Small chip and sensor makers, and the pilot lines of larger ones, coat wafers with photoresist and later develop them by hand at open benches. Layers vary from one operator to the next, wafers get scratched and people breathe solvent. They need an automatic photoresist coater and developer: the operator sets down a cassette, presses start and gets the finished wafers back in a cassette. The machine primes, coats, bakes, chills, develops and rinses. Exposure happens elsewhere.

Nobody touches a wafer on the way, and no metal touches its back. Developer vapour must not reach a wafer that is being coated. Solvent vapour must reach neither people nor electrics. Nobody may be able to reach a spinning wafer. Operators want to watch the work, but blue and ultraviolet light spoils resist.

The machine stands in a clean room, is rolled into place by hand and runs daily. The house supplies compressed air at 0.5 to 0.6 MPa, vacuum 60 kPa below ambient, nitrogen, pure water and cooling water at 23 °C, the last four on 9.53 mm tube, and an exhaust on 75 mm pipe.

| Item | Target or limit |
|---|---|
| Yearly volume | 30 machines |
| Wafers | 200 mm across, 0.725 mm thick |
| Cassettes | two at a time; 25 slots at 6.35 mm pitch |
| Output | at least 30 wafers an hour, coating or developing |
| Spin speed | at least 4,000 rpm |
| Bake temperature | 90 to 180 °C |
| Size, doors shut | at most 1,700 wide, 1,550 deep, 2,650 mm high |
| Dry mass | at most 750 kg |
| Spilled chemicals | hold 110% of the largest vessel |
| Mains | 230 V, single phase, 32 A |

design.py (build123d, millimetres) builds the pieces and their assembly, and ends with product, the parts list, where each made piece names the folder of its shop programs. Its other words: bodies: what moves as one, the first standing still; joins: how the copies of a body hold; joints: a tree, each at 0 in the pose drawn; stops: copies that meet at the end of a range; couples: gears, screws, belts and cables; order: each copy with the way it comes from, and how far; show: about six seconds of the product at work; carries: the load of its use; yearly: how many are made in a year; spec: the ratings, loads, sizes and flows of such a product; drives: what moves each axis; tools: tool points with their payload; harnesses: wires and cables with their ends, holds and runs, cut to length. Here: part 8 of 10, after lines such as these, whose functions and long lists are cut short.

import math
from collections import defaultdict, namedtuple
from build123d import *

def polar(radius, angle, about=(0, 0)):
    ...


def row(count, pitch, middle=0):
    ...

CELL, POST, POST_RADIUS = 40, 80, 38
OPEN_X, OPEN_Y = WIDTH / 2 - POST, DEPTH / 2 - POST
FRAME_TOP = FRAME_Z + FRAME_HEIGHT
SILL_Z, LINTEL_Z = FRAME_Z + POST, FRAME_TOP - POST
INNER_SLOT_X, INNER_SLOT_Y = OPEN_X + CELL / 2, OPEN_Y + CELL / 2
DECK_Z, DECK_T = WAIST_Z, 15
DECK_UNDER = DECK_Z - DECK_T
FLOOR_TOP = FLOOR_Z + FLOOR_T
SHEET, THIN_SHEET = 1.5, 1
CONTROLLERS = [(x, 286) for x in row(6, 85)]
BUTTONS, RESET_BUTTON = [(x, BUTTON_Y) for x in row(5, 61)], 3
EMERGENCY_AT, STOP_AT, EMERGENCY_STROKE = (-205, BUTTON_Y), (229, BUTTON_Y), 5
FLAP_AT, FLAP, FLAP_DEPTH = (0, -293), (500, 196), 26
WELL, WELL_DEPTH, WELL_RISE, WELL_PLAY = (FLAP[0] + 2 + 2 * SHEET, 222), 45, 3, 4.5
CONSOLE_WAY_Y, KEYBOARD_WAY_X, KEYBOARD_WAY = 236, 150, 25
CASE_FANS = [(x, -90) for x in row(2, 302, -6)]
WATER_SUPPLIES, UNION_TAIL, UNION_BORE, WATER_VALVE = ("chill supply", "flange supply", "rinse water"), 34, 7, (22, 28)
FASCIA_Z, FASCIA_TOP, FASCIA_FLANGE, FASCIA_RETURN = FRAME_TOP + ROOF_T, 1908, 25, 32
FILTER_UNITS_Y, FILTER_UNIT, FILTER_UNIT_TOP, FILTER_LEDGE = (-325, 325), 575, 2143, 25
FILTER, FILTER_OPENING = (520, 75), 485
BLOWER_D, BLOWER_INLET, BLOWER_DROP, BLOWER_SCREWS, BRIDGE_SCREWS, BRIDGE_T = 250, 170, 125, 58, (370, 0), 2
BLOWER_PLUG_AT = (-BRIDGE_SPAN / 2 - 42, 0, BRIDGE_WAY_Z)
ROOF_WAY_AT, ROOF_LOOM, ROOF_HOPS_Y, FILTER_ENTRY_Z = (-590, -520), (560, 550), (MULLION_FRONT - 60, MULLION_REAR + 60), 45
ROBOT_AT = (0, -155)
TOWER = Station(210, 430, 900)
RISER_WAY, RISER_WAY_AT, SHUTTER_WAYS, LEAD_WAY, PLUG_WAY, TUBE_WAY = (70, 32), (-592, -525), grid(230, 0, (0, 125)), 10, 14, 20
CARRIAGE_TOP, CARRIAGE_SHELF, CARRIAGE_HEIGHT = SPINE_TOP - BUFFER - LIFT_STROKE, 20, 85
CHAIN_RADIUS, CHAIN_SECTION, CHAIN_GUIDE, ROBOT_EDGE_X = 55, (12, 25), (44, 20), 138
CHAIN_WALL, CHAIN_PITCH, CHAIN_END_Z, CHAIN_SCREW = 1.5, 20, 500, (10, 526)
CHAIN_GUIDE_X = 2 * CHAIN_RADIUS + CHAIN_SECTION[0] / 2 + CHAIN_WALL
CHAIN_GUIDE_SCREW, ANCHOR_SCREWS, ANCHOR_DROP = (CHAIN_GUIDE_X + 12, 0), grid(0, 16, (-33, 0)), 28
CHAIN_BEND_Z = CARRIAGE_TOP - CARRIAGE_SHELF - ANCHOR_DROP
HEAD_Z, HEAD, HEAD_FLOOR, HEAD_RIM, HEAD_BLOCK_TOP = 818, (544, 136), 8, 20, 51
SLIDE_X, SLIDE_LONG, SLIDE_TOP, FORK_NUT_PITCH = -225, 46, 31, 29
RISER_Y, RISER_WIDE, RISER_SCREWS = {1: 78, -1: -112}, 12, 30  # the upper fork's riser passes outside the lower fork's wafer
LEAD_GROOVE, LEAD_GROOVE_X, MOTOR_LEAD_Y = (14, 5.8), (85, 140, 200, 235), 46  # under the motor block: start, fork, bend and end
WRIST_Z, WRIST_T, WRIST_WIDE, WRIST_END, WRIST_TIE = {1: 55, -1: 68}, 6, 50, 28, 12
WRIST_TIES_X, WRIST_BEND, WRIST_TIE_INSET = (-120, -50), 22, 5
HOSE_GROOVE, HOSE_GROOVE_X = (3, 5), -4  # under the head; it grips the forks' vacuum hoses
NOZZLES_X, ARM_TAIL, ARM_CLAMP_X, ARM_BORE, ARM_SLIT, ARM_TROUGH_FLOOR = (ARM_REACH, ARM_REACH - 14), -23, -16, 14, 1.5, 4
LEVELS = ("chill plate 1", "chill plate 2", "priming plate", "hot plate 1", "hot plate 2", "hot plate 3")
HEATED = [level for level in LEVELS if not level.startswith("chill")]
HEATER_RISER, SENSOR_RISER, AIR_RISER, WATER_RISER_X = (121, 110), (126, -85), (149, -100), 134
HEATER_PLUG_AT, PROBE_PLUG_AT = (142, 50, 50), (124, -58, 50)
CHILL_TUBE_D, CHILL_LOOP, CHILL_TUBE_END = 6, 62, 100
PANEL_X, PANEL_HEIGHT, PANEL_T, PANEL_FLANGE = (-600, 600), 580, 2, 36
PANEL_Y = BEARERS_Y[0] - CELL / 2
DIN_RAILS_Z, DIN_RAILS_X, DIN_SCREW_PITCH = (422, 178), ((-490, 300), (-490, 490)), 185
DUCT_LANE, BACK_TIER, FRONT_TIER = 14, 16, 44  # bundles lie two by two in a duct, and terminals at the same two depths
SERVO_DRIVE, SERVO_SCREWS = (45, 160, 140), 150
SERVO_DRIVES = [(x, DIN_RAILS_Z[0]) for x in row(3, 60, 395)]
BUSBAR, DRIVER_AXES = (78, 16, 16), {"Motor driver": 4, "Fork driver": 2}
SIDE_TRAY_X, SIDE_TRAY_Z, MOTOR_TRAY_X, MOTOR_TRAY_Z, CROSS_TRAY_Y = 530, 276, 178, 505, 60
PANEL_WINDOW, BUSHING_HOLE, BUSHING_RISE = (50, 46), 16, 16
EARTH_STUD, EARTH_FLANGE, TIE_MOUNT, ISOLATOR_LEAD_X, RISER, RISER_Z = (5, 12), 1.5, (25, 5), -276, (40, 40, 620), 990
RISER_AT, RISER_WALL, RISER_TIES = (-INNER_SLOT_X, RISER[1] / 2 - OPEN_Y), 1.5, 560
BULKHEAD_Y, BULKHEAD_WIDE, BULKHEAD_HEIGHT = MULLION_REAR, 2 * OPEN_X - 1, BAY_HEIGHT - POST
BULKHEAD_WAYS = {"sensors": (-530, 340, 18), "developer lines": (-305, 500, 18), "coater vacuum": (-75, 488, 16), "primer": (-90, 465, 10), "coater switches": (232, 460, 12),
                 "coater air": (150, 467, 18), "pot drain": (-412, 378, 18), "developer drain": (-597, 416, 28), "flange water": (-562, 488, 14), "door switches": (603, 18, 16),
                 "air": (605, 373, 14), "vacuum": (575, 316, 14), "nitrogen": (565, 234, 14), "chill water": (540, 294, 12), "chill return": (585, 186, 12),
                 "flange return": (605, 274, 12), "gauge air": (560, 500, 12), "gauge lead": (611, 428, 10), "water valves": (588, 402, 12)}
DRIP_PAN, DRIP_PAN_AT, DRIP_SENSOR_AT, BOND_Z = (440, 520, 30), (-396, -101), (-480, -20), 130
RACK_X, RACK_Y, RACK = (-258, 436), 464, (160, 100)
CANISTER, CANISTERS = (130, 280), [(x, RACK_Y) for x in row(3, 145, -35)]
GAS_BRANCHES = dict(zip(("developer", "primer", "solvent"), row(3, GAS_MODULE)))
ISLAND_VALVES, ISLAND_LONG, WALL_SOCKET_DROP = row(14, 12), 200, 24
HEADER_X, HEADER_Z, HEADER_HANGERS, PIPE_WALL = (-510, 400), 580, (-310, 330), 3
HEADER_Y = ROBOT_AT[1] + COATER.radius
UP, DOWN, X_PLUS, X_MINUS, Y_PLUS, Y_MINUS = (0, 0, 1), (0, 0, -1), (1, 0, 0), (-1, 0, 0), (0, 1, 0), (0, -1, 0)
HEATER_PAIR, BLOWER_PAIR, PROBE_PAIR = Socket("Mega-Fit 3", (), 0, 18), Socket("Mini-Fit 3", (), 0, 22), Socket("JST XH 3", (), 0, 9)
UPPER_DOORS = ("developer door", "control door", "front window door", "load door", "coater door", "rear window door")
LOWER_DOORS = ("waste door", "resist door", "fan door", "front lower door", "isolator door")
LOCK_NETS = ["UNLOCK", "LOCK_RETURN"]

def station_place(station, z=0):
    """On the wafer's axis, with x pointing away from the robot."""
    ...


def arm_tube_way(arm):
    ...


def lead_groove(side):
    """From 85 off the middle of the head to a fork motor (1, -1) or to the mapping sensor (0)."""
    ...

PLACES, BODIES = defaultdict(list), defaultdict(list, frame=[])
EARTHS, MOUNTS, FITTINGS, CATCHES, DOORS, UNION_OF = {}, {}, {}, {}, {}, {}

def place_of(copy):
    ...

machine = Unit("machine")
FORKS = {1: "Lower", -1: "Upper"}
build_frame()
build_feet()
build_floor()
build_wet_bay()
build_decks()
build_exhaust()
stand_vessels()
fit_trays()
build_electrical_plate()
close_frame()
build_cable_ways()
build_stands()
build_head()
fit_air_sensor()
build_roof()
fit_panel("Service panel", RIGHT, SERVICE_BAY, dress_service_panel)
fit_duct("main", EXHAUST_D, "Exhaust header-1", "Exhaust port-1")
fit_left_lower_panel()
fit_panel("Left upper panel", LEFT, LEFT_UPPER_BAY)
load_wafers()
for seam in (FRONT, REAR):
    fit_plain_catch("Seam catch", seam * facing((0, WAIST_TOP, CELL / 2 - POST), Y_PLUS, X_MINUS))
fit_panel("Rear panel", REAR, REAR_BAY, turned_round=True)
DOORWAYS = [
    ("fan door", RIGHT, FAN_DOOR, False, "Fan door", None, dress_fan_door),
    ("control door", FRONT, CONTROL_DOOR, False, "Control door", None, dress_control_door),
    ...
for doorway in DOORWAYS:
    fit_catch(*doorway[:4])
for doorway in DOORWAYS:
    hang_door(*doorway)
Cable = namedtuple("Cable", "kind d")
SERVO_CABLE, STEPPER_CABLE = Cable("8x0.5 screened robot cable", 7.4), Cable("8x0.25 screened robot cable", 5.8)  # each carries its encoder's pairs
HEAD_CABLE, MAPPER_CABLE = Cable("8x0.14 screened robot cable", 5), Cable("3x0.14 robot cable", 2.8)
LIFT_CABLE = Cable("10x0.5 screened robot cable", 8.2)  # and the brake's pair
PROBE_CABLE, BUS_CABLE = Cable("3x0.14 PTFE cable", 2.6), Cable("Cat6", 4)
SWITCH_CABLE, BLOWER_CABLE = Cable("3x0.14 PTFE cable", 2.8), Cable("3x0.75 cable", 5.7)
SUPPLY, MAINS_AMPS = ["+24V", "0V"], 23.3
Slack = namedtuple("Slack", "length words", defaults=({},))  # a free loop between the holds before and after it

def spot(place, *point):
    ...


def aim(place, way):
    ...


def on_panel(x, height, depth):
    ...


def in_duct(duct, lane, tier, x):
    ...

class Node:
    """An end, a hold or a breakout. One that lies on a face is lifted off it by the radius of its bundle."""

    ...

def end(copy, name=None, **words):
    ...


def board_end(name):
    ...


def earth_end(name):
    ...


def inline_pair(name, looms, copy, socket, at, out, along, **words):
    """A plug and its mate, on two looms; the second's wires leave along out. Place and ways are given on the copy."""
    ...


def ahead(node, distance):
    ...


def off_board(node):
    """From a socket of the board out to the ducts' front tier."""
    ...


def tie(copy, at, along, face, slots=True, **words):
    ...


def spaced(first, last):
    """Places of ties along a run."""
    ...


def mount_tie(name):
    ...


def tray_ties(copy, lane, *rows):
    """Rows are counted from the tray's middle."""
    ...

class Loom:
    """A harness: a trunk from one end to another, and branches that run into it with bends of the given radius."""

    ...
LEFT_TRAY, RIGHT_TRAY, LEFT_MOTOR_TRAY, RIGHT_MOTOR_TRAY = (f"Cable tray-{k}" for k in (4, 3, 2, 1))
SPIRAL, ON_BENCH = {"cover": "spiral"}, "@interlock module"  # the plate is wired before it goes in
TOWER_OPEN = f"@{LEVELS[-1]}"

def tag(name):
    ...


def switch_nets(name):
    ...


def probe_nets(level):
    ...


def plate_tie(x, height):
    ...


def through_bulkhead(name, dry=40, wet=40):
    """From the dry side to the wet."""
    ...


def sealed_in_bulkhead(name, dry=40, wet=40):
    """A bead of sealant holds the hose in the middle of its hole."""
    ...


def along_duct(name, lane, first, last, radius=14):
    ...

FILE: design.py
def wire_controls():
    """24 V on the plate, and the field bus from drive to drive.

    A stop or an open door makes the drives brake. One second later the safety relay drops both torque-off channels and dumps the air;
    after a stop it also opens the two mains contactors, which lie in series, and the motor contactor. Test pulses find a short on any of these outputs.
    Nothing comes back until the yellow reset button is pressed and let go, with all three contactors' mirror contacts shut.
    The upper doors unlock only when both spindles report standstill and the torque has been off for ten seconds.
    Nothing bridges a door: stations are taught from the screen, or by hand with the torque off.
    """
    supply, strip, coils = end("Power supply-1", "output"), end("Terminal strip-1", "supply"), [end(f"Contactor-{k}", "coil") for k in (1, 2)]
    along_duct("24 V feed", ("Middle", -1, BACK_TIER), supply, strip, 20).link(SUPPLY, 4, 20, supply, strip)  # the branches take 16 A
    units = [f"{piece}-1" for piece in DRIVER_AXES] + [f"Servo drive-{k + 1}" for k in range(len(SERVO_DRIVES))]
    driver, fork_driver, *drives = (end(copy, "control") for copy in units)
    loom = along_duct("controls", ("Middle", 1, BACK_TIER), drives[-1], coils[0], 8)

    def from_front(*way, **words):
        return loom.branch(*way, in_duct("Middle", 1, FRONT_TIER, way[0].at.X), **words)

    loom.branch(coils[1], ahead(coils[1], 40))
    for node in (driver, fork_driver, *drives[:-1]):
        loom.branch(node)
    guarded = [loom.branch(end(copy, "safety")) for copy in units[:len(DRIVER_AXES)]]
    for node in (end(copy, "safety") for copy in units[len(DRIVER_AXES):]):
        under = on_panel(node.at.X, DIN_RAILS_Z[0] - SERVO_DRIVE[1] / 2, FRONT_TIER)
        guarded.append(from_front(node, ahead(node, 14), (under.X, ahead(node, 14).Y, under.Z), under))
    loads, heat = (loom.branch(end("Terminal strip-1", name), back=True) for name in ("loads", "heat"))
    board = {name: from_front(*off_board(board_end(name))) for name in ("supply", "dispense", "status", "stops", "doors")}
    inputs, outputs = loom.branch(end("Safety relay-1", "inputs"), back=True), from_front(end("Safety relay-1", "outputs"))
    system, contactor = from_front(end("Logic controller-1", "system"), back=True), loom.branch(end("Motor contactor-1"), back=True)
    forks, relay = loom.branch(end("Fork supply-1", "output")), loom.branch(end("Heater relay-1", "control"))
    loom.link(["+24V_MOTORS"], 0.75, 5, loads, contactor)
    loom.link(["+24V_MOTORS_ON"], 0.75, 5, contactor, driver)
    loom.link(["+48V_FORKS"], 0.75, 2.8, forks, fork_driver)
    loom.link(["0V_MOTORS"], 0.75, 5, loads, driver, forks, fork_driver)
    loom.link(["+24V_DRIVES", "0V_DRIVES"], 0.5, 1.5, loads, *drives)
    loom.link(["+24V_SAFETY", "0V_SAFETY"], 0.5, 1.9, loads, outputs)
    loom.link(["+24V_LOGIC", "0V_LOGIC"], 0.75, 2, loads, system)
    loom.link(SUPPLY, 0.34, 2.7, loads, board["supply"])
    for name, other, amps in (("dispense", system, 2.1), ("status", system, 0.01), ("stops", inputs, 0.03), ("doors", inputs, 0.03)):
        loom.link([net for net in board[name].nets if net not in LOCK_NETS], 0.25, amps, board[name], other)
    loom.link(LOCK_NETS, 0.25, 0.8, outputs, board["doors"])
    mirrors = [inputs, *coils, contactor, inputs]
    for k, pair in enumerate(zip(mirrors, mirrors[1:])):
        loom.link([f"MIRROR{k}"], 0.25, 0.02, *pair)
    for net, coil in zip(("POWER_A", "POWER_B", "MOTORS_ON"), (*coils, contactor)):
        loom.link([net], 0.5, 0.2, outputs, coil)
        loom.link(["0V_SAFETY"], 0.5, 0.2, loads, coil)
    loom.link(["TORQUE_A", "TORQUE_B", "NO_QUICK_STOP"], 0.25, 0.1, outputs, *guarded)
    for name, node in zip(("DEVELOPER", "COATER"), guarded[len(DRIVER_AXES):]):
        loom.link([f"{name}_STANDSTILL"], 0.25, 0.01, node, inputs)
    loom.link(["AIR_ON"], 0.5, 0.1, outputs, loads)
    loom.link(["SAFETY_OK", "UNLOCK_ASKED"], 0.25, 0.01, outputs, system)
    loom.link([f"{tag(level)}_HEAT" for level in HEATED], 0.25, 0.02, heat, relay)
    loom.link(["0V"], 0.25, 0.08, heat, relay)

    stations = ["Logic controller-1", *units]
    for k, (first, second) in enumerate(zip(stations, stations[1:]), 1):
        a, b = end(first, "bus_out"), end(second, "bus_in")
        front = min(a.at.Y, b.at.Y) - 24
        Loom(f"field bus {k}", a, (a.at.X, front, a.at.Z), (b.at.X, front, b.at.Z), b, after=ON_BENCH).cable(a, b, kind=BUS_CABLE)

def wire_heaters():
    """Relay, plug, cut-out, heater: the cut-out lies in the live core and needs neither probe nor controller."""
    tower, lane, terminals = station_place(TOWER, DECK_Z), ("Upper", 1, FRONT_TIER), end("Load terminals-1", "heaters")
    plugs, (x, y), under = [], HEATER_RISER, DECK_UNDER - 30
    for k, level in enumerate(HEATED, 1):
        heater, cut_out, name = end(f"Heater-{k}"), end(f"Thermal cut-out-{k}"), f"{level} heater"
        inlet, plug = inline_pair(f"{name} plug", (name, "heaters"), f"Thermal shelf-{LEVELS.index(level) + 1}", HEATER_PAIR, HEATER_PLUG_AT, UP, Y_PLUS, after=TOWER_OPEN)
        fork = Node("breakout", ahead(inlet, 11), inlet.words["out"])
        leads = Loom(name, heater, ahead(heater, 14), ahead(inlet, 20), fork, inlet, after=f"Oven vent-{k}")
        leads.lay([cut_out, ahead(cut_out, 39), ahead(inlet, 20), fork])
        leads.wire([f"L_{tag(level)}"], 1.5, 3.5, inlet, cut_out, kind="PTFE")
        leads.wire([f"L_{tag(level)}_COOL"], 1.5, 3.5, cut_out, heater, kind="PTFE")
        leads.wire(["N_HEAT_ON", "PE"], 1.5, 3.5, inlet, heater, kind="PTFE")
        plugs.append(plug)

    def past_the_stack(plug):
        return plug, ahead(plug, 12), spot(tower, x, HEATER_PLUG_AT[1] + 14, ahead(plug, 12).Z - DECK_Z)

    loom = Loom("heaters", *past_the_stack(plugs[-1]), spot(tower, x, y, ahead(plugs[-1], 12).Z - DECK_Z), spot(tower, x, y, under - DECK_Z),
                (-370, PANEL_Y - FRONT_TIER, under), in_duct(*lane, -370), in_duct(*lane, terminals.at.X), terminals, radius=10, after="Cross tray-1")
    relay = loom.branch(end("Heater relay-1", "load"), back=True)
    for level, plug in zip(HEATED, plugs):
        if plug is not plugs[-1]:
            loom.branch(*past_the_stack(plug))
        loom.wire([f"L_{tag(level)}"], 1.5, 3.5, relay, plug, kind="silicone")
        for net in ("N_HEAT_ON", "PE"):
            loom.wires.append((net, terminals, terminals.pin(net), plug, plug.pin(net), 1.5, "silicone", 3.5))


def wire_left_side():
    """Sensors of the waste bay, the developer and the tower."""
    tower, lane, x, top = station_place(TOWER, DECK_Z), ("Middle", -1, FRONT_TIER), -SIDE_TRAY_X, FLOOR_TOP + SIDE_TRAY_Z
    sockets_of = {name: board_end(name.lower()) for name in ("LEAK", "WASTE1", "WASTE2", "EXHAUST")}
    leak, last, way = end("Leak sensor-1"), sockets_of["EXHAUST"], FLOOR_TOP + BULKHEAD_WAYS["sensors"][1]
    wet = BULKHEAD_Y + PANEL_T
    loom = Loom("left sensors", leak, ahead(leak, 80), (-260, wet + 2, 330), tie("Bulkhead-1", (-320, wet, 330), X_MINUS, Y_PLUS), tie("Bulkhead-1", (-470, wet, 330), X_MINUS, Y_PLUS),
                (x, wet + 2, 330), (x, 280, way - 60), (x, 280, way), (x, 150, way), (x, 110, top + 5), *tray_ties(LEFT_TRAY, 0, 3, 0, -3, -5), in_duct(*lane, x), in_duct(*lane, last.at.X), *off_board(last)[::-1], radius=16, after="Cross tray-1")
    sensors = {"LEAK": leak, "WASTE1": loom.branch(node := end("Waste tank-1"), ahead(node, 40), (-565, 300, node.at.Z + 40), (x, 255, node.at.Z + 40)),
               "WASTE2": loom.branch(node := end("Waste tank-2"), ahead(node, 40), (-480, 250, node.at.Z + 40)),
               "EXHAUST": loom.branch(node := end("Exhaust switch-1"), ahead(node, 60))}
    for name, socket in sockets_of.items():
        if socket is not last:
            loom.branch(*off_board(socket), back=True)
        loom.cable(sensors[name], socket, socket.nets)
    floats, rack_y, rack_z, rack_x = [end(f"Canister-{k + 1}", "level") for k in range(len(CANISTERS))], RACK_Y + RACK[0] / 2, FLOOR_TOP + SHEET + RACK[1], RACK_X[0] + 6

    def down_to_rack(node):
        return node, ahead(node, 22), (node.at.X - 40, rack_y + 3, node.at.Z + 22), (node.at.X - 40, rack_y + 3, rack_z + 20)

    rack_ties = [tie("Vessel rack-1", (node.at.X - 90, rack_y, rack_z - 30), X_MINUS, Y_PLUS) for node in floats[:0:-1]]
    loom.branch(*down_to_rack(floats[-1]), (floats[-1].at.X - 40, rack_y + 3, rack_z - 30), *rack_ties, (floats[0].at.X - 30, rack_y + 6, rack_z - 30), (rack_x, rack_y + 6, rack_z + 20),
                (rack_x, RACK_Y + 40, rack_z + 20), (rack_x, 350, rack_z + 20), (rack_x, 285, rack_z + 55))
    loom.branch(*down_to_rack(floats[1]), onto=floats[-1])
    loom.branch(floats[0], ahead(floats[0], 22), (rack_x, floats[0].at.Y, floats[0].at.Z + 22), (rack_x, floats[0].at.Y, rack_z + 80), onto=floats[-1])
    inputs = loom.branch(end("Logic controller-1", "canisters"), back=True)
    for name, node in zip(GAS_BRANCHES, floats):
        loom.cable(node, inputs, SUPPLY + [f"{tag(name)}_LOW"], 0.02, SWITCH_CABLE)

    drip, socket, upper = end("Leak sensor-2"), board_end("drip"), ("Middle", 1, FRONT_TIER)
    Loom("drip sensor", drip, (*DRIP_SENSOR_AT, top + 40), (x + 20, DRIP_SENSOR_AT[1] - 40, top + 20), *tray_ties(LEFT_TRAY, 1, -1, -3, -5), in_duct(*upper, x + 20), in_duct(*upper, socket.at.X),
         *off_board(socket)[::-1], after="Cross tray-1").cable(drip, socket, socket.nets)

    inputs = loom.branch(end("Logic controller-1", "developer"), back=True)
    chuck = loom.branch(node := end("Chuck cylinder body-1"), ahead(node, 14), (x, 95, 620), (x, 20, 520))
    arm = loom.branch(node := end("Arm cylinder body-1"), ahead(node, 12), (-567, -270, 640), (x, -215, 520))
    for name, node in (("developer chuck", chuck), ("developer arm", arm)):
        loom.cable(node, inputs, switch_nets(name), kind=SWITCH_CABLE)

    probes, switches = [], [end(f"Pin cylinder body-{k}", after=TOWER_OPEN) for k in range(1, len(LEVELS) + 1)]
    for k, level in enumerate(LEVELS, 1):
        probe, name = end(f"Temperature probe-{k}"), f"{level} probe"
        outlet, plug = inline_pair(f"{name} plug", (name, loom.name), f"Thermal shelf-{k}", PROBE_PAIR, PROBE_PLUG_AT, Y_MINUS, X_PLUS, after=TOWER_OPEN)
        Loom(name, probe, ahead(probe, 22), outlet, after=f"@{level} pack").cable(probe, outlet, probe_nets(level), 0.001, PROBE_CABLE)
        probes.append(plug)
    u, v = SENSOR_RISER
    loom.branch(probes[-1], spot(tower, u, v, probes[-1].at.Z - DECK_Z), spot(tower, u, v, -32), (x, -315, 720), (x, -305, 640), (x, -305, 520))
    for node in probes[:-1]:
        loom.branch(node, onto=probes[-1], radius=11)
    for node in switches:
        loom.branch(node, ahead(node, 12), onto=probes[-1], radius=11)
    terminals, inputs = loom.branch(end("Terminal strip-1", "probes"), back=True), loom.branch(end("Logic controller-1", "tower"), back=True)
    for level, probe, switch in zip(LEVELS, probes, switches):
        loom.cable(probe, terminals, probe_nets(level), 0.001, PROBE_CABLE)
        loom.cable(switch, inputs, switch_nets(level), kind=SWITCH_CABLE)


def wire_right_side():
    """Valves and pumps on the bulkhead, the coater's and the cassettes' sensors, and the cabinet fans."""
    lane, x, top, y = ("Middle", -1, BACK_TIER), SIDE_TRAY_X, FLOOR_TOP + SIDE_TRAY_Z, CROSS_TRAY_Y
    rinse, dump = end("Arm cylinder body-2"), end("Terminal strip-1", "dump")
    loom = Loom("right sensors and valves", rinse, ahead(rinse, 14), (-300, 20, 700), (-320, y, 560), (-320, y, top + 2), *tray_ties("Cross tray-1", 0, 5, 2, -2, -5, -9), (x, y, top + 11),
                *tray_ties(RIGHT_TRAY, 0, 2, -1, -3, -5), in_duct(*lane, x), in_duct(*lane, dump.at.X), dump, radius=20, after="@fan door")
    chemicals = loom.branch(end("Logic controller-1", "chemicals"), back=True, radius=26)
    inputs = {name: loom.branch(end("Logic controller-1", name), back=True, radius=26) for name in ("pumps", "levels", "vacuum", "island", "cylinders", "cassettes", "fans")}

    def through_wall(copy):
        node = end(copy)
        return loom.branch(node, (node.at.X, y + 25, node.at.Z))

    for k, valves in enumerate((("RESIST", "EDGE_RINSE", "COATER_BACK_RINSE", "PRIMER"), ("DEVELOPER", "RINSE", "DEVELOPER_BACK_RINSE", "SPARE")), 1):
        loom.cable(through_wall(f"Chemical valves-{3 - k}"), chemicals, [*valves, "0V"], 0.5)
        loom.cable(through_wall(f"Resist pump-{k}"), inputs["pumps"], ["+24V_CHEM", "0V", f"PUMP{k}_RUN", f"PUMP{k}_DONE"], 0.6)
    loom.cable(through_wall("Buffer tank-1"), inputs["levels"], SUPPLY + ["LEVEL_HIGH", "LEVEL_LOW", "LEVEL_EMPTY"])
    vacuum = loom.branch(node := end("Vacuum valves-1"), ahead(node, 30), (-84, 100, 560), radius=24)
    loom.cable(vacuum, inputs["vacuum"], SUPPLY + [f"VACUUM{k}_{what}" for k in range(1, 5) for what in ("ON", "HELD")], 0.2)
    island = loom.branch(node := end("Valve island-1"), (x, node.at.Y, node.at.Z), (x, -40, 520), radius=28)
    loom.cable(island, inputs["island"], [f"VALVE{k}" for k in range(1, len(ISLAND_VALVES) + 1)] + ["0V"], 0.25)
    valve = loom.branch(node := end("Air regulator-1", "dump"), ahead(node, 90), (node.at.X, -10, top + 55), (x - 40, -100, top + 55))
    loom.cable(valve, dump, ["AIR_ON", "0V_SAFETY"], 0.1)
    shutoffs = loom.branch(node := end("Logic controller-1", "shutoffs"), in_duct("Middle", -1, FRONT_TIER, node.at.X), back=True, radius=14)
    gas = loom.branch(node := end("Nitrogen manifold-1", "coils"), ahead(node, 100), (node.at.X, -3, top + 55), (node.at.X + 30, y - 20, top + 55))
    water = [end(UNION_OF[name], "coil") for name in WATER_SUPPLIES]
    way = sealed_in_bulkhead("water valves", 60, 40)[::-1]
    loom.branch(water[0], *[(way[0][0], water[0].at.Y, z) for z in (water[0].at.Z, way[0][2] + 8)], *way, (x + 20, -20, 490))
    for node in water[1:]:
        loom.branch(node, onto=water[0], radius=14)
    for node in (gas, *water):
        loom.cable(node, shutoffs, ["+24V_CHEM", "0V"], 0.13)
    air = loom.branch(*off_board(node := board_end("air")), in_duct("Middle", -1, FRONT_TIER, node.at.X), radius=14)
    loom.cable(loom.branch(node := end("Pressure gauge-1"), (OPEN_X - 8, node.at.Y, node.at.Z), mount_tie("gauge stud"), (OPEN_X - 8, 110, node.at.Z), (x + 20, -70, 490)), air, air.nets)

    chuck, hole = end("Chuck cylinder body-2"), Vector(through_bulkhead("coater switches", BULKHEAD_Y)[0])
    pillar = place_of("Table pillar-3").position
    loom.branch(chuck, ahead(chuck, 65), (pillar.X - 18, 400, chuck.at.Z), (pillar.X - 18, pillar.Y, chuck.at.Z), tie("Table pillar-3", pillar + Vector(-15, 0, 62), DOWN, X_MINUS, slots=False),
                pillar + Vector(-18, 0, 30), (hole.X, 275, DECK_Z + 10), hole + Vector(0, 275, 0), hole + Vector(0, y + 25, 0))
    resist = loom.branch(node := end("Arm cylinder body-3"), ahead(node, 75), onto=chuck)
    shutter = loom.branch(node := end("Shutter cylinder body-1"), ahead(node, 16), ahead(node, 16) + Vector(0, 0, -110), (*SHUTTER_WAYS[0], DECK_Z + 25), (*SHUTTER_WAYS[0], 690), (-140, y, 560))
    for name, node in (("rinse arm", rinse), ("coater chuck", chuck), ("resist arm", resist), ("shutter", shutter)):
        loom.cable(node, inputs["cylinders"], switch_nets(name), kind=SWITCH_CABLE)
    for k, onto in ((1, -290), (2, -110)):
        node = end(f"Presence sensor-{k}", after=f"Cassette locator-{k}")
        loom.cable(loom.branch(node, ahead(node, 75), (x, onto, 520)), inputs["cassettes"], SUPPLY + [f"CASSETTE{k}"])

    door, fans = place_of(DOORS["fan door"]), [end(f"Cabinet fan frame-{k}") for k in (1, 2)]
    loom.branch(fans[0], spot(door, CASE_FANS[0][0] + 40, -195, -9), mount_tie("fan door 1"), spot(door, 320, -195, -10), mount_tie("fan door 2"), Slack(320, SPIRAL), (655, 80, 490), mount_tie("fan post"),
                (INNER_SLOT_X, 131, 665), (600, 60, 665), (x + 20, -190, 490))
    loom.branch(fans[1], onto=fans[0])
    for fan in fans:
        loom.cable(fan, inputs["fans"], ["FANS", "0V"], 0.2)


def wire_lower_doors():
    lane, side, rear = ("Lower", -1, FRONT_TIER), OPEN_X - 40, OPEN_Y - 11
    switches, plugs = ({name: make(name) for name in LOWER_DOORS} for make in (lambda name: end(CATCHES[name]), board_end))

    def on_floor(x, y, along, **words):
        return tie("Floor plate-1", (x, y, FLOOR_TOP), along, UP, **words)

    first, last, low = switches["waste door"], plugs["waste door"], FLOOR_TOP + 5
    behind_tray = [on_floor(x, rear, X_PLUS, after="Mains gland-1") for x in (60, 300)]  # looped before the leak tray goes in
    loom = Loom("lower door switches", first, ahead(first, 17), (first.at.X + 50, rear, low), *behind_tray, (side + 27, rear, low),
                on_floor(side + 27, 380, Y_MINUS, after="Mains gland-1"), *through_bulkhead("door switches", 20, 30)[::-1], on_floor(side + 20, 100, Y_MINUS), on_floor(side + 20, -100, Y_MINUS), on_floor(side + 20, -280, Y_MINUS), (side + 32, -340, low), (side + 32, -444, low + 25),
                in_duct(*lane, side - 30), in_duct(*lane, last.at.X), *off_board(last)[::-1], radius=16, after=[*CATCHES.values()][-1])
    loom.branch(node := switches["resist door"], ahead(node, 17))
    loom.branch(node := switches["fan door"], ahead(node, 80))
    loom.branch(node := switches["isolator door"], ahead(node, 25), (node.at.X, -510, low), on_floor(0, -510, X_PLUS), on_floor(220, -510, X_PLUS), on_floor(440, -510, X_PLUS), (525, -510, low))
    loom.branch(node := switches["front lower door"], ahead(node, 25), onto=switches["isolator door"])
    for name, plug in plugs.items():
        if plug is not last:
            loom.branch(*off_board(plug), back=True)
        loom.cable(switches[name], plug, plug.nets, 0.03)


def down_the_riser(side, deck_x, apart=0):
    """Tied to the duct's left (-1) or right (1) wall at both ends, and on through the deck. apart: from the middle of that wall."""
    wall, y, top, foot = RISER_AT[0] + side * (RISER[0] / 2 - RISER_WALL), RISER_AT[1] + apart, RISER_Z + RISER[2], RISER_Z
    ties, x = [tie("Riser duct-1", (wall, y, z), DOWN, (-side, 0, 0)) for z in row(2, -RISER_TIES, (top + foot) / 2 + 3 * apart)], wall - 7 * side
    return [(x, y, top + 22), *ties, (x, y, foot - 30), (deck_x, RISER_WAY_AT[1], DECK_Z + 70), (deck_x, RISER_WAY_AT[1], DECK_UNDER - 30)]


def wire_roof():
    """Upper door switches, signal tower and room sensor; the blowers' mains lies apart from them."""
    lane, (side, front), under, attic, x = ("Lower", 1, FRONT_TIER), ROOF_LOOM, FRAME_TOP - 6, FASCIA_Z + 12, -587
    switches, plugs = ({name: make(name) for name in UPPER_DOORS} for make in (lambda name: end(CATCHES[name]), board_end))

    def on_roof(x, y, along, face=DOWN):
        return tie("Roof plate-1", (x, y, FRAME_TOP if face is DOWN else FASCIA_Z), along, face)

    first, last = switches["rear window door"], plugs["rear window door"]
    hop = [(side, ROOF_HOPS_Y[1] + 20, under), (side, ROOF_HOPS_Y[1] - 20, attic), (side, ROOF_HOPS_Y[0] + 20, attic), (side, ROOF_HOPS_Y[0] - 20, under)]
    loom = Loom("roof signals", first, (first.at.X, front, first.at.Z), (first.at.X, front, under + 3), on_roof(330, front, X_PLUS), on_roof(480, front, X_PLUS), (side, front, under + 3),
                on_roof(side, 500, Y_MINUS), on_roof(side, 330, Y_MINUS), *hop, *[on_roof(side, y, Y_MINUS) for y in (-10, -230, -420)], (side, -front, under),
                *[on_roof(x, -front, X_MINUS) for x in (330, -330, -500)], (-590, -front, under), (-590, -front, LINTEL_Z - 60), *down_the_riser(1, -592),
                on_panel(x, 500, 8), plate_tie(x, 440), plate_tie(x, 200), on_panel(x, 150, 8), in_duct(*lane, x), in_duct(*lane, last.at.X), *off_board(last)[::-1], radius=16, after=[*CATCHES.values()][-1])
    for name, plug in plugs.items():
        if plug is not last:
            loom.branch(switches[name], ahead(switches[name], 26), radius=28 if name == "load door" else None)
            loom.branch(*off_board(plug), back=True)
        loom.cable(switches[name], plug, plug.nets, 0.03)
    lamp = loom.branch(node := end("Signal pole-1", after="Signal pole-1"), ahead(node, 45), (*ROOF_WAY_AT, node.at.Z - 45), (*ROOF_WAY_AT, FRAME_TOP - 30))
    loom.cable(lamp, loom.branch(end("Logic controller-1", "signal"), back=True), ["RED", "AMBER", "GREEN", "0V"], 0.2)
    sensor = loom.branch(node := end("Air sensor-1"), ahead(node, 20), ahead(node, 55) + Vector(CELL, 0, 0), mount_tie("sensor post 1"), mount_tie("sensor post 2"),
                         ahead(node, 425) + Vector(CELL, 0, 0), (side + 30, 470, LINTEL_Z - 20))
    loom.cable(sensor, loom.branch(end("Logic controller-1", "climate"), back=True), SUPPLY + ["ROOM_TEMPERATURE", "ROOM_HUMIDITY"], 0.05)

    lane, gap, entry = ("Upper", -1, BACK_TIER), -FILTER[0] / 2 - 4, FASCIA_Z + FILTER_ENTRY_Z
    for k, (name, y, apart) in enumerate(zip(("front", "rear"), FILTER_UNITS_Y, (3, -3)), 1):
        blower, terminals, x, way = end(f"Blower motor-{k}"), end("Load terminals-1", f"{name}_blower"), 4 * apart - 420, (ROOF_WAY_AT[0] - 10 + apart, ROOF_WAY_AT[1])
        z, deck_x, lane_y = blower.at.Z, apart - 614, ROOF_WAY_AT[1] + 15 - 4 * apart
        in_bridge = Node("grommet", spot(place_of(f"Bridge grommet-{k}"), 0, 0, -BRIDGE_T / 2), X_MINUS, by=f"Bridge grommet-{k}", after=f"Blower motor-{k}")
        inlet, plug = inline_pair(f"{name} blower plug", (f"{name} blower lead", f"{name} blower"), f"Blower bridge-{k}", BLOWER_PAIR, BLOWER_PLUG_AT, X_MINUS, Y_PLUS,
                                  after=f"Blower motor-{k}")  # parted under the raised lid, to change the filter
        lead = Loom(f"{name} blower lead", blower, tie(f"Blower bridge-{k}", (-90, y, z - 4), X_MINUS, UP), (-110, y, z), (-145, y, in_bridge.at.Z), in_bridge, inlet, after=f"Blower motor-{k}")
        lead.cable(blower, inlet, ["L_BLOWERS", "N_BLOWERS", "PE"], 0.5, BLOWER_CABLE)
        loom = Loom(f"{name} blower", plug, (gap, y, in_bridge.at.Z), (gap, y, entry),
                    Node("grommet", ((SHEET - FILTER_UNIT) / 2, y, entry), X_MINUS, by=f"Blower grommet-{k}"), (-340, y, entry), (x, y, FASCIA_Z + 4),
                    *[on_roof(x, at, Y_MINUS, UP) for at in spaced(250, -420) if at < y], (x, lane_y, FASCIA_Z + 4), on_roof(-490, lane_y, X_MINUS, UP), (-530, lane_y, FASCIA_Z + 4), (*way, FASCIA_Z + 40), (*way, LINTEL_Z - 50),
                    *down_the_riser(-1, deck_x, -apart), (deck_x, RISER_WAY_AT[1], in_duct(*lane, 0).Z + apart), *[in_duct(*lane, at) + (0, 0, apart) for at in (-545, terminals.at.X)], terminals, after="@rear blower lid")
        loom.cable(plug, terminals, ["L_BLOWERS", "N_BLOWERS", "PE"], 0.5, BLOWER_CABLE)


def wire_console():
    door, lane, x = place_of(DOORS["control door"]), ("Lower", -1, FRONT_TIER), -566
    uncovered = {"after": "@keyboard well"}
    controllers, plugs = [end(f"Temperature controller-{k}", **uncovered) for k in range(1, len(LEVELS) + 1)], [board_end(name) for name in ("emergency stop", "stop button")]
    loom = Loom("console", controllers[-1], spot(door, CONTROLLERS[-1][0], CONSOLE_WAY_Y, -40), spot(door, -290, CONSOLE_WAY_Y, -40), spot(door, -292, 190, -15), mount_tie("control door 1"),
                Slack(510, SPIRAL), (-590, -600, 1240), mount_tie("control post"), (-606, -610, 940), (-572, RISER_WAY_AT[1], 900), (-572, RISER_WAY_AT[1], DECK_UNDER - 30),
                on_panel(x, 500, 9), plate_tie(x, 420), plate_tie(x, 180), on_panel(x, 130, 9), in_duct(*lane, x), in_duct(*lane, plugs[1].at.X), *off_board(plugs[1])[::-1], radius=18, after="@control door")
    for node in controllers[:-1]:
        loom.branch(node, radius=11)
    stops, level = [end(f"Stop switch-{k}", **uncovered) for k in (1, 2)], -95
    loom.branch(stops[1], ahead(stops[1], 8), spot(door, STOP_AT[0], level, -58), spot(door, -242, level, -58), spot(door, -242, 205, -40), radius=15)
    loom.branch(stops[0], ahead(stops[0], 10), onto=stops[1], radius=8)
    buttons = [loom.branch(node := end(f"Button body-{k}", **uncovered), ahead(node, 21), onto=stops[1], radius=8) for k in range(1, len(BUTTONS) + 1)]
    screen = {name: loom.branch(node := end("Touch screen-1", name, **uncovered), ahead(node, 14), onto=stops[1]) for name in ("supply", "serial", "network")}
    stud = loom.branch(node := earth_end("control door"), ahead(node, 25) + aim(door, DOWN) * 4, spot(door, -242, -40, -30), onto=stops[1])
    terminals, readouts = (loom.branch(end("Terminal strip-1", name), back=True) for name in ("console", "readouts"))
    network, inputs = (loom.branch(end("Logic controller-1", name), back=True) for name in ("network", "buttons"))
    loom.branch(*off_board(plugs[0]), back=True)
    loom.wire(["+24V_SCREEN", "0V_SCREEN"], 0.75, 1.9, terminals, screen["supply"], kind="flex")
    loom.wire(["+24V_READOUTS", "0V"], 0.5, 0.75, terminals, *controllers, kind="flex")
    loom.wire(["RS485_A", "RS485_B"], 0.25, 0.01, screen["serial"], *controllers)
    loom.wire(["PE"], 2.5, 0, terminals, stud, kind="flex")
    loom.cable(screen["network"], network, kind=BUS_CABLE)
    for level, controller in zip(LEVELS, controllers):
        loom.cable(controller, readouts, probe_nets(level), 0.001, PROBE_CABLE)
        if level in HEATED:
            loom.wire([f"{tag(level)}_HEAT"], 0.25, 0.02, controller, terminals, kind="flex")
    loom.wire(SUPPLY, 0.25, 0.1, inputs, *buttons, kind="flex")
    reset = loom.branch(end("Safety relay-1", "reset"), back=True)
    for k, button in enumerate(buttons, 1):
        net, reader = ("RESET", reset) if k == RESET_BUTTON else (f"BUTTON{k}", inputs)
        loom.wire([net], 0.25, 0.02, reader, button, kind="flex")
        loom.wire([f"LAMP{k}"], 0.25, 0.02, inputs, button, kind="flex")
    for stop, plug in zip(stops, plugs):
        loom.wire(plug.nets, 0.25, 0.03, plug, stop, kind="flex")

    keyboard, usb, level = end("Keyboard-1"), end("Touch screen-1", "usb"), FLAP_AT[1] - 62
    Loom("keyboard", keyboard, Slack(190), tie("Keyboard well-1", spot(door, 80, level, -WELL_DEPTH), X_PLUS, Y_MINUS), spot(door, KEYBOARD_WAY_X, level, 2 - WELL_DEPTH),
         tie("Keyboard well-1", spot(door, KEYBOARD_WAY_X, level + 90, -WELL_DEPTH), UP, Y_MINUS), spot(door, KEYBOARD_WAY_X, level + 150, -24), usb).cable(keyboard, usb, kind=Cable("USB cable", 3.5))


def wire_motors():
    """From the drives over the plate's top flange. Each motor that moves ends in a free loop, and the robot's cables lie in its chain."""
    flange_y, flange_z, (rx, ry), tray = PANEL_Y + PANEL_FLANGE / 2 + 2, FLOOR_TOP + PANEL_HEIGHT, ROBOT_AT, FLOOR_TOP + MOTOR_TRAY_Z
    bushing_z, chain_x = tray + BUSHING_RISE, rx + 2 * CHAIN_RADIUS

    def on_flange(x):
        return tie("Electrical plate-1", (x, flange_y, flange_z), X_PLUS, UP)

    def over_duct(node):
        return node, (node.at.X, node.at.Y, flange_z + 12)

    def bushing(piece, side):
        return Node("bushing", (side * MOTOR_TRAY_X, BULKHEAD_Y, bushing_z), Y_MINUS, by=f"{piece} cable bushing-1")

    servos = [end(f"Servo drive-{k + 1}", "motor") for k in range(len(SERVO_DRIVES))]
    drivers = [end(f"{piece}-1", f"motor {k + 1}") for piece, axes in DRIVER_AXES.items() for k in range(axes)]
    arms, spins, forks = ([end(f"{name} motor case-{k + 1}") for k in range(len(PLACES[f"{name} motor case"]))] for name in ("Arm", "Spin", "Fork"))
    flange, left_tray = [on_flange(x) for x in (-560, -400, -280, -130, 60, 230, 350, 415)], tray_ties(LEFT_MOTOR_TRAY, 0, 3, 1, -1, -2)
    loom = Loom("motors", arms[0], Slack(600), (-625, -245, 450), (-650, -350, 510), (-645, -380, flange_z + 10), *flange, radius=40, after="@upper fork")
    loom.lay([*over_duct(servos[-1]), (servos[-1].at.X, flange_y, flange_z + 3), flange[-1]])
    for node in servos[:-1] + drivers[:2] + drivers[4:]:
        loom.branch(*over_duct(node), back=True)
    latch = loom.branch(*over_duct(end("Servo drive-3", "latch")), back=True)
    loom.lay([spins[0], Slack(420), (-520, -200, 640), (-490, -300, 730), flange[1]])
    loom.branch(spins[1], Slack(290), (-175, 330, 735), bushing("Servo", -1), *left_tray, (-MOTOR_TRAY_X, -250, tray + 8), (-MOTOR_TRAY_X - 25, -325, flange_z + 9))
    loom.lay([arms[1], Slack(550), (-270, 55, 455), (-255, -35, 520), (-230, -70, 670), left_tray[2]])
    lift, pillar = end("Lift motor case-1"), place_of("Robot pillar-1").position
    loom.branch(lift, (lift.at.X, pillar.Y - 14, lift.at.Z), pillar + Vector(0, -14, 130), *[tie("Robot pillar-1", pillar + Vector(0, -10, z), UP, Y_MINUS, slots=False) for z in (170, 300, 430)],
                pillar + Vector(0, -14, 475), pillar + Vector(0, -70, 545))

    head, mapper, floor, over = Pos(rx, ry, HEAD_Z), end("Mapping sensor-1"), HEAD_FLOOR - LEAD_GROOVE[1], flange_z + 30
    anchor = tie("Chain anchor-1", (rx - CHAIN_SECTION[0] / 2, ry, CARRIAGE_TOP - CARRIAGE_SHELF - ANCHOR_DROP + 12), DOWN, X_PLUS, after="Energy chain-1")
    in_head, fixed = tie("Head base-1", spot(head, 120, 0, floor), X_MINUS, UP, after="Mapping sensor-1"), tie("Energy chain-1", (rx + CHAIN_GUIDE_X - CHAIN_WALL, ry, CHAIN_END_Z + 10), DOWN, X_MINUS)
    loom.branch(mapper, in_head, Slack(690), spot(head, 20, 0, 30), spot(head, 0, 0, 0), spot(head, 0, 0, -120), anchor,
                Slack(round(anchor.at.Z + fixed.at.Z - 2 * CHAIN_BEND_Z + math.pi * CHAIN_RADIUS), {"chain": True}), fixed, tie("Chain guide-1", (rx + CHAIN_GUIDE_X, ry, 650), DOWN, X_MINUS), (chain_x, ry, flange_z + 10))
    for side, fork in zip(FORKS, forks):
        loom.lay([fork, ahead(fork, 14), *[spot(head, x, y, floor + 2.6) for x, y in lead_groove(side)[2:0:-1]], in_head])
    turn = end("Turn actuator case-1", after="Robot column-1")
    loom.lay([turn, ahead(turn, 60), (rx, ry, CARRIAGE_TOP + 10), anchor])
    loom.branch(drivers[2], (*tuple(drivers[2].at)[:2], over), (chain_x, flange_y, over), onto=mapper, back=True)
    resist = Loom("resist arm motor", arms[2], Slack(395), (190, 440, 625), bushing("Stepper", 1), *tray_ties(RIGHT_MOTOR_TRAY, 0, 3, 1, -2), (MOTOR_TRAY_X, -250, tray + 8),
                  (MOTOR_TRAY_X - 15, -340, over), (*tuple(drivers[3].at)[:2], over), drivers[3], radius=40, after="@upper fork")

    feeds = [("DEVELOPER_SPIN", spins[0], servos[0], SERVO_CABLE, 2.8), ("COATER_SPIN", spins[1], servos[1], SERVO_CABLE, 2.8), ("LIFT", lift, servos[2], LIFT_CABLE, 1.6),
             ("LOWER_FORK", forks[0], drivers[4], HEAD_CABLE, 1.4), ("UPPER_FORK", forks[1], drivers[5], HEAD_CABLE, 1.4), ("DEVELOPER_ARM", arms[0], drivers[0], STEPPER_CABLE, 1.5),
             ("RINSE_ARM", arms[1], drivers[1], STEPPER_CABLE, 1.5), ("TURN", turn, drivers[2], STEPPER_CABLE, 2), ("RESIST_ARM", arms[2], drivers[3], STEPPER_CABLE, 1.5)]
    for name, motor, source, kind, amps in feeds:
        power = ("A+", "A-", "B+", "B-") if motor in arms else ("U", "V", "W", None)
        brake = ("BRAKE+", "BRAKE-") if motor is lift else ()
        (resist if motor is arms[2] else loom).cable(source, motor, [f"{name}_{core}" if core else "PE" for core in (*power, "5V", "GND", "DATA+", "DATA-", *brake)], amps, kind)
    loom.cable(latch, mapper, SUPPLY + ["WAFER_SEEN"], 0.05, MAPPER_CABLE)  # the lift's drive latches its height at each wafer


# ================================================================ hoses
FORK_HOSE, AIR_HOSE, SMALL_HOSE, SUPPLY_HOSE = (Cable("PU hose", d) for d in (3, 4, 6, 8))
DISPENSE_HOSE, CHEMICAL_HOSE, TOWER_AIR_HOSE = (Cable("white PFA hose", d) for d in (4, 6, 4))
POT_HOSE, TANK_HOSE, CUP_HOSE = (Cable("white corrugated PFA hose", d) for d in (12, 16, 23))
PLUMBED = "Main duct-1"


def hose(name, kind, *way):
    Loom(name, *way, radius=4 * kind.d, after=PLUMBED).hose(way[0], way[-1], kind)


def leaving(copy, name=None, straight=35, **words):
    node = end(copy, name, **words)
    return node, ahead(node, straight)


def entering(copy, name=None, straight=35, **words):
    return leaving(copy, name, straight, **words)[::-1]


def dry_ties(z, *xs, along=X_PLUS):
    return [tie("Bulkhead-1", (x, BULKHEAD_Y, z), along, Y_MINUS) for x in xs]


def wet_ties(z, *xs, along=X_PLUS):
    return [tie("Bulkhead-1", (x, BULKHEAD_Y + PANEL_T, z), along, Y_PLUS) for x in xs]


def from_union(name, dry=40):
    """From the service panel to the dry side."""
    union = end(UNION_OF[name])
    return union, *through_bulkhead(name, dry, union.at.Y - BULKHEAD_Y)[::-1]


def up_the_arm(k, arm):
    """Through the deck and up the post, in a free loop over the pivot, and along the trough."""
    post, boom, out = place_of(f"Arm post-{k}"), place_of(f"Nozzle arm-{k}"), Vector(polar(1, arm.tubes))
    return [Vector(*arm_tube_way(arm), post.position.Z + z) for z in (-60, 18)] + [
        tie(f"Arm post-{k}", spot(post, 0, 0, 70) + out * 14, UP, out, slots=False), Slack(240), spot(post, 0, 0, 140) + out * 42, spot(boom, 0, 0, 62), spot(boom, 50, 0, 18),
        *[tie(f"Nozzle arm-{k}", spot(boom, x, 0, ARM_TROUGH_FLOOR), aim(boom, X_PLUS), UP, slots=False) for x in (90, 150)], spot(boom, 180, 0, 8), spot(boom, 200, 0, 58)]


def pipe_air():
    inlet, supply = end("Air regulator-1", "inlet"), end("Valve island-1", "supply")
    hose("air inlet", SUPPLY_HOSE, end("Air valve-1"), *through_bulkhead("air", 85, 32)[::-1], (605, 95, inlet.at.Z), ahead(inlet, 50), inlet)
    hose("air supply", SUPPLY_HOSE, *leaving("Air regulator-1", "outlet"), (368, 135, 400), (supply.at.X, 140, 480), ahead(supply, 35), supply)
    hose("air gauge", AIR_HOSE, *leaving("Valve island-1", "gauge", 40), *through_bulkhead("gauge air", 28, 50), (610, 300, 630), *entering("Pressure gauge-1", "air", 50))

    tower, z, top = station_place(TOWER, DECK_Z), 552, FLOOR_TOP + SIDE_TRAY_Z + 11
    pins = [end(f"Pin cylinder body-{k}", "air", after=TOWER_OPEN) for k in range(1, len(LEVELS) + 1)]
    valves = [end("Valve island-1", f"valve {k}") for k in range(1, 13)]
    fan = Node("breakout", (250, BULKHEAD_Y - 15, z), X_PLUS)
    loom = Loom("cylinders", pins[-1], spot(tower, *AIR_RISER, pins[-1].at.Z - DECK_Z), spot(tower, *AIR_RISER, -30), (-515, -275, 690), (-510, -275, top + 70), (-510, -235, top), *tray_ties(LEFT_TRAY, 1, -2, 1),
                (-510, CROSS_TRAY_Y - 20, top), *tray_ties("Cross tray-1", -1, 9), (-410, CROSS_TRAY_Y - 20, top), (-315, BULKHEAD_Y - 12, z), *dry_ties(z, -270, -160, -50, 60, 167),
                fan, (valves[-1].at.X, valves[-1].at.Y, z), valves[-1], radius=20, after=PLUMBED)
    for node in valves[:-1]:
        loom.lay([node, (node.at.X, node.at.Y, z), fan])
    for node in pins[:-1]:
        loom.branch(node)
    shutter, coater = end("Shutter cylinder body-1", "air"), end("Arm cylinder body-3", "air")
    cylinders = [*pins, loom.branch(*leaving("Arm cylinder body-1", "air"), (-495, -190, 520)),
                 loom.branch(*leaving("Chuck cylinder body-1", "air", 50), (-640, -100, 520), (-520, -130, 490)),
                 loom.branch(*leaving("Arm cylinder body-2", "air", 65), (-125, 100, 590)),
                 loom.branch(shutter, ahead(shutter, 40), ahead(shutter, 40) + Vector(0, 0, -110), (*SHUTTER_WAYS[1], DECK_Z + 25), (*SHUTTER_WAYS[1], 740), (60, 90, 680), (20, 95, z)),
                 loom.branch(coater, ahead(coater, 22), (295, 440, 900), (255, 400, 820), (265, 385, 765), (322, HEADER_Y, 740), tie("Pipe hanger-2", (HEADER_HANGERS[1] - 4, HEADER_Y, 700), DOWN, X_MINUS, slots=False),
                             (322, HEADER_Y, 650), *through_bulkhead("coater air", 60, 100)[::-1]),
                 loom.branch(*leaving("Chuck cylinder body-2", "air"), (100, 480, 880), (180, 420, 860), onto=coater)]
    for valve, cylinder in zip(valves, cylinders):
        loom.hose(valve, cylinder, TOWER_AIR_HOSE if cylinder in pins else AIR_HOSE, 2)
    primer = loom.branch(*leaving("Chemical valves-2", "valve 4"), *through_bulkhead("primer", 50, 50)[::-1], back=True)
    loom.hose(primer, loom.branch(*leaving("Priming ring-1", straight=14, after=TOWER_OPEN), radius=15), DISPENSE_HOSE)

def pipe_vacuum():
    inlet = end("Vacuum valves-1", "inlet")
    hose("vacuum inlet", SUPPLY_HOSE, *from_union("vacuum"), (515, 150, 480), *dry_ties(480, 450, 330, 245, 160), (inlet.at.X, 150, 480), (inlet.at.X, 135, 550), ahead(inlet, 20), inlet)
    hose("coater vacuum", SMALL_HOSE, *leaving("Vacuum valves-1", "valve 1", 26), *dry_ties(694, -20), Slack(519), (-70, 130, 690), *through_bulkhead("coater vacuum", 45, 60), (0, 275, 760), *entering("Spindle housing-2", straight=34))
    hose("developer vacuum", SMALL_HOSE, *leaving("Vacuum valves-1", "valve 2", 28), (0, 100, 695), (-158, 80, 662), *tray_ties(LEFT_MOTOR_TRAY, 1, 2), Slack(379), (-158, -100, 670), (-260, -130, 720),
         *entering("Spindle housing-1", straight=79))
    (rx, ry), head, r = ROBOT_AT, Pos(*ROBOT_AT, HEAD_Z), FORK_HOSE.d / 2
    chain_x, anchor_z, fixed_z, groove_z = rx + 2 * CHAIN_RADIUS, CHAIN_BEND_Z + 12, CHAIN_END_Z + 10, HOSE_GROOVE[1] - r - 0.2
    for k, (side, word) in enumerate(FORKS.items(), 3):
        wrist, y, level, edge, front = f"{word} fork wrist-1", ry - 8.6 + 1.6 * side, WRIST_Z[side] + WRIST_T / 2, side * (WRIST_WIDE / 2 + r + 0.2), SLIDE_X + SLIDE_LONG / 2 + r + 0.2
        groove = [Node("groove", spot(head, HOSE_GROOVE_X, side * v, groove_z), Y_PLUS, by="Head base-1", after="Head base-1") for v in (16, HEAD[1] / 2 - 4)]
        hose(f"{word.lower()} fork vacuum", FORK_HOSE, *leaving("Vacuum valves-1", f"valve {k}", 26), (120, 100, 694), (MOTOR_TRAY_X - 20, 60, 662), *tray_ties(RIGHT_MOTOR_TRAY, -1, k - 2),
             (MOTOR_TRAY_X - 20, -90, 662), (100, -120, 720), (chain_x, y, 720), tie("Chain guide-1", (rx + CHAIN_GUIDE_X, ry - 5, 650 + 22 * side), DOWN, X_MINUS),
             Node("tie", (chain_x + 4, y, fixed_z), DOWN, tie="Energy chain-1"), Slack(round(anchor_z + fixed_z - 2 * CHAIN_BEND_Z + math.pi * (CHAIN_RADIUS + 4)), {"chain": True}),
             Node("tie", (rx - 4, y, anchor_z), DOWN, tie="Chain anchor-1", after="Energy chain-1"), Slack(590), spot(head, HOSE_GROOVE_X, side * 3, -120), spot(head, HOSE_GROOVE_X, side * 2, groove_z), *groove,
             Slack(312), spot(head, -30, side * 130, 15), spot(head, -160, RISER_Y[side] + side * 60, level),
             *[Node("tie", spot(head, front, v, level), Y_PLUS, tie=wrist) for v in (RISER_Y[side] - side * WRIST_TIE, edge + side * WRIST_BEND)], Slack(37),
             *[Node("tie", spot(head, x, edge, level), X_PLUS, tie=wrist) for x in (front + WRIST_BEND, *WRIST_TIES_X)], spot(head, -30, edge, level), spot(head, -5, side * 47, level), *entering(wrist, straight=16))


def pipe_water():
    """Tempered water: one loop through both chill plates, and one through both spin motors' flanges."""
    for k, name in enumerate(("chill supply", "flange supply"), 1):
        hose(name, SUPPLY_HOSE, *leaving(UNION_OF[name], "inside", 42), *entering(f"Flow meter-{k}", "inlet", 50))
    hose("chill link", SMALL_HOSE, *leaving("Chill tube-1", "link", 21, after=TOWER_OPEN), *entering("Chill tube-2", "link", 21, after=TOWER_OPEN))
    tower, z, top = station_place(TOWER, DECK_Z), 450, FLOOR_TOP + SIDE_TRAY_Z + 8
    lower, upper, meter = end("Chill tube-1", after=TOWER_OPEN), end("Chill tube-2", after=TOWER_OPEN), end("Flow meter-1", "outlet")
    loom = Loom("chill water", lower, spot(tower, WATER_RISER_X, -CHILL_LOOP, lower.at.Z - DECK_Z), spot(tower, WATER_RISER_X, -CHILL_LOOP - 4, -38), (-530, -335, 735), (-550, -335, 600), (-550, -335, top),
                *tray_ties(LEFT_TRAY, -1, -3, -1, 1, 4), (-550, BULKHEAD_Y - 9, top + 5), *dry_ties(z, *spaced(-470, 284), 440), (495, 150, z), *sealed_in_bulkhead("chill water"), (570, 300, 425), (598, 400, 440),
                ahead(meter, 60), meter, radius=32, after=PLUMBED)
    loom.branch(upper, ahead(upper, 32), spot(tower, WATER_RISER_X, -80, 100), spot(tower, 122, -106, 30), spot(tower, 122, -106, -40))
    loom.hose(meter, lower, SMALL_HOSE)
    loom.hose(upper, loom.branch(*from_union("chill return", 70), (582, 110, z + 8), (500, 125, z + 8), back=True), SMALL_HOSE)
    hose("coater flange water", SMALL_HOSE, *leaving("Flow meter-2", "outlet", 80), (560, 230, 690), *wet_ties(696, *spaced(480, -60)), Slack(328), (-150, 200, 696), (-150, 290, 740),
         *entering("Spin motor flange-2", "inner", 58))
    hose("developer flange water", SMALL_HOSE, *leaving("Spin motor flange-2", "outer", 48), Slack(408), (-130, 400, 690), (-200, 230, 690), *wet_ties(696, *spaced(-270, -480)), (-555, 205, 696), *through_bulkhead("flange water", 36, 45)[::-1],
         (-562, 160, 590), *dry_ties(550, -562, along=DOWN), Slack(528), (-575, 130, 480), (-580, -120, 500), *entering("Spin motor flange-1", "outer", 48))
    hose("flange return", SMALL_HOSE, *leaving("Spin motor flange-1", "inner", 43), Slack(458), (-470, -120, 490), (-445, 80, 445), *tray_ties("Cross tray-1", 1, 7, 4, 1, -2, -5, -8), (480, 80, top - 4), (585, 128, top),
         *through_bulkhead("flange return", 25, 45), *entering(UNION_OF["flange return"], straight=55))
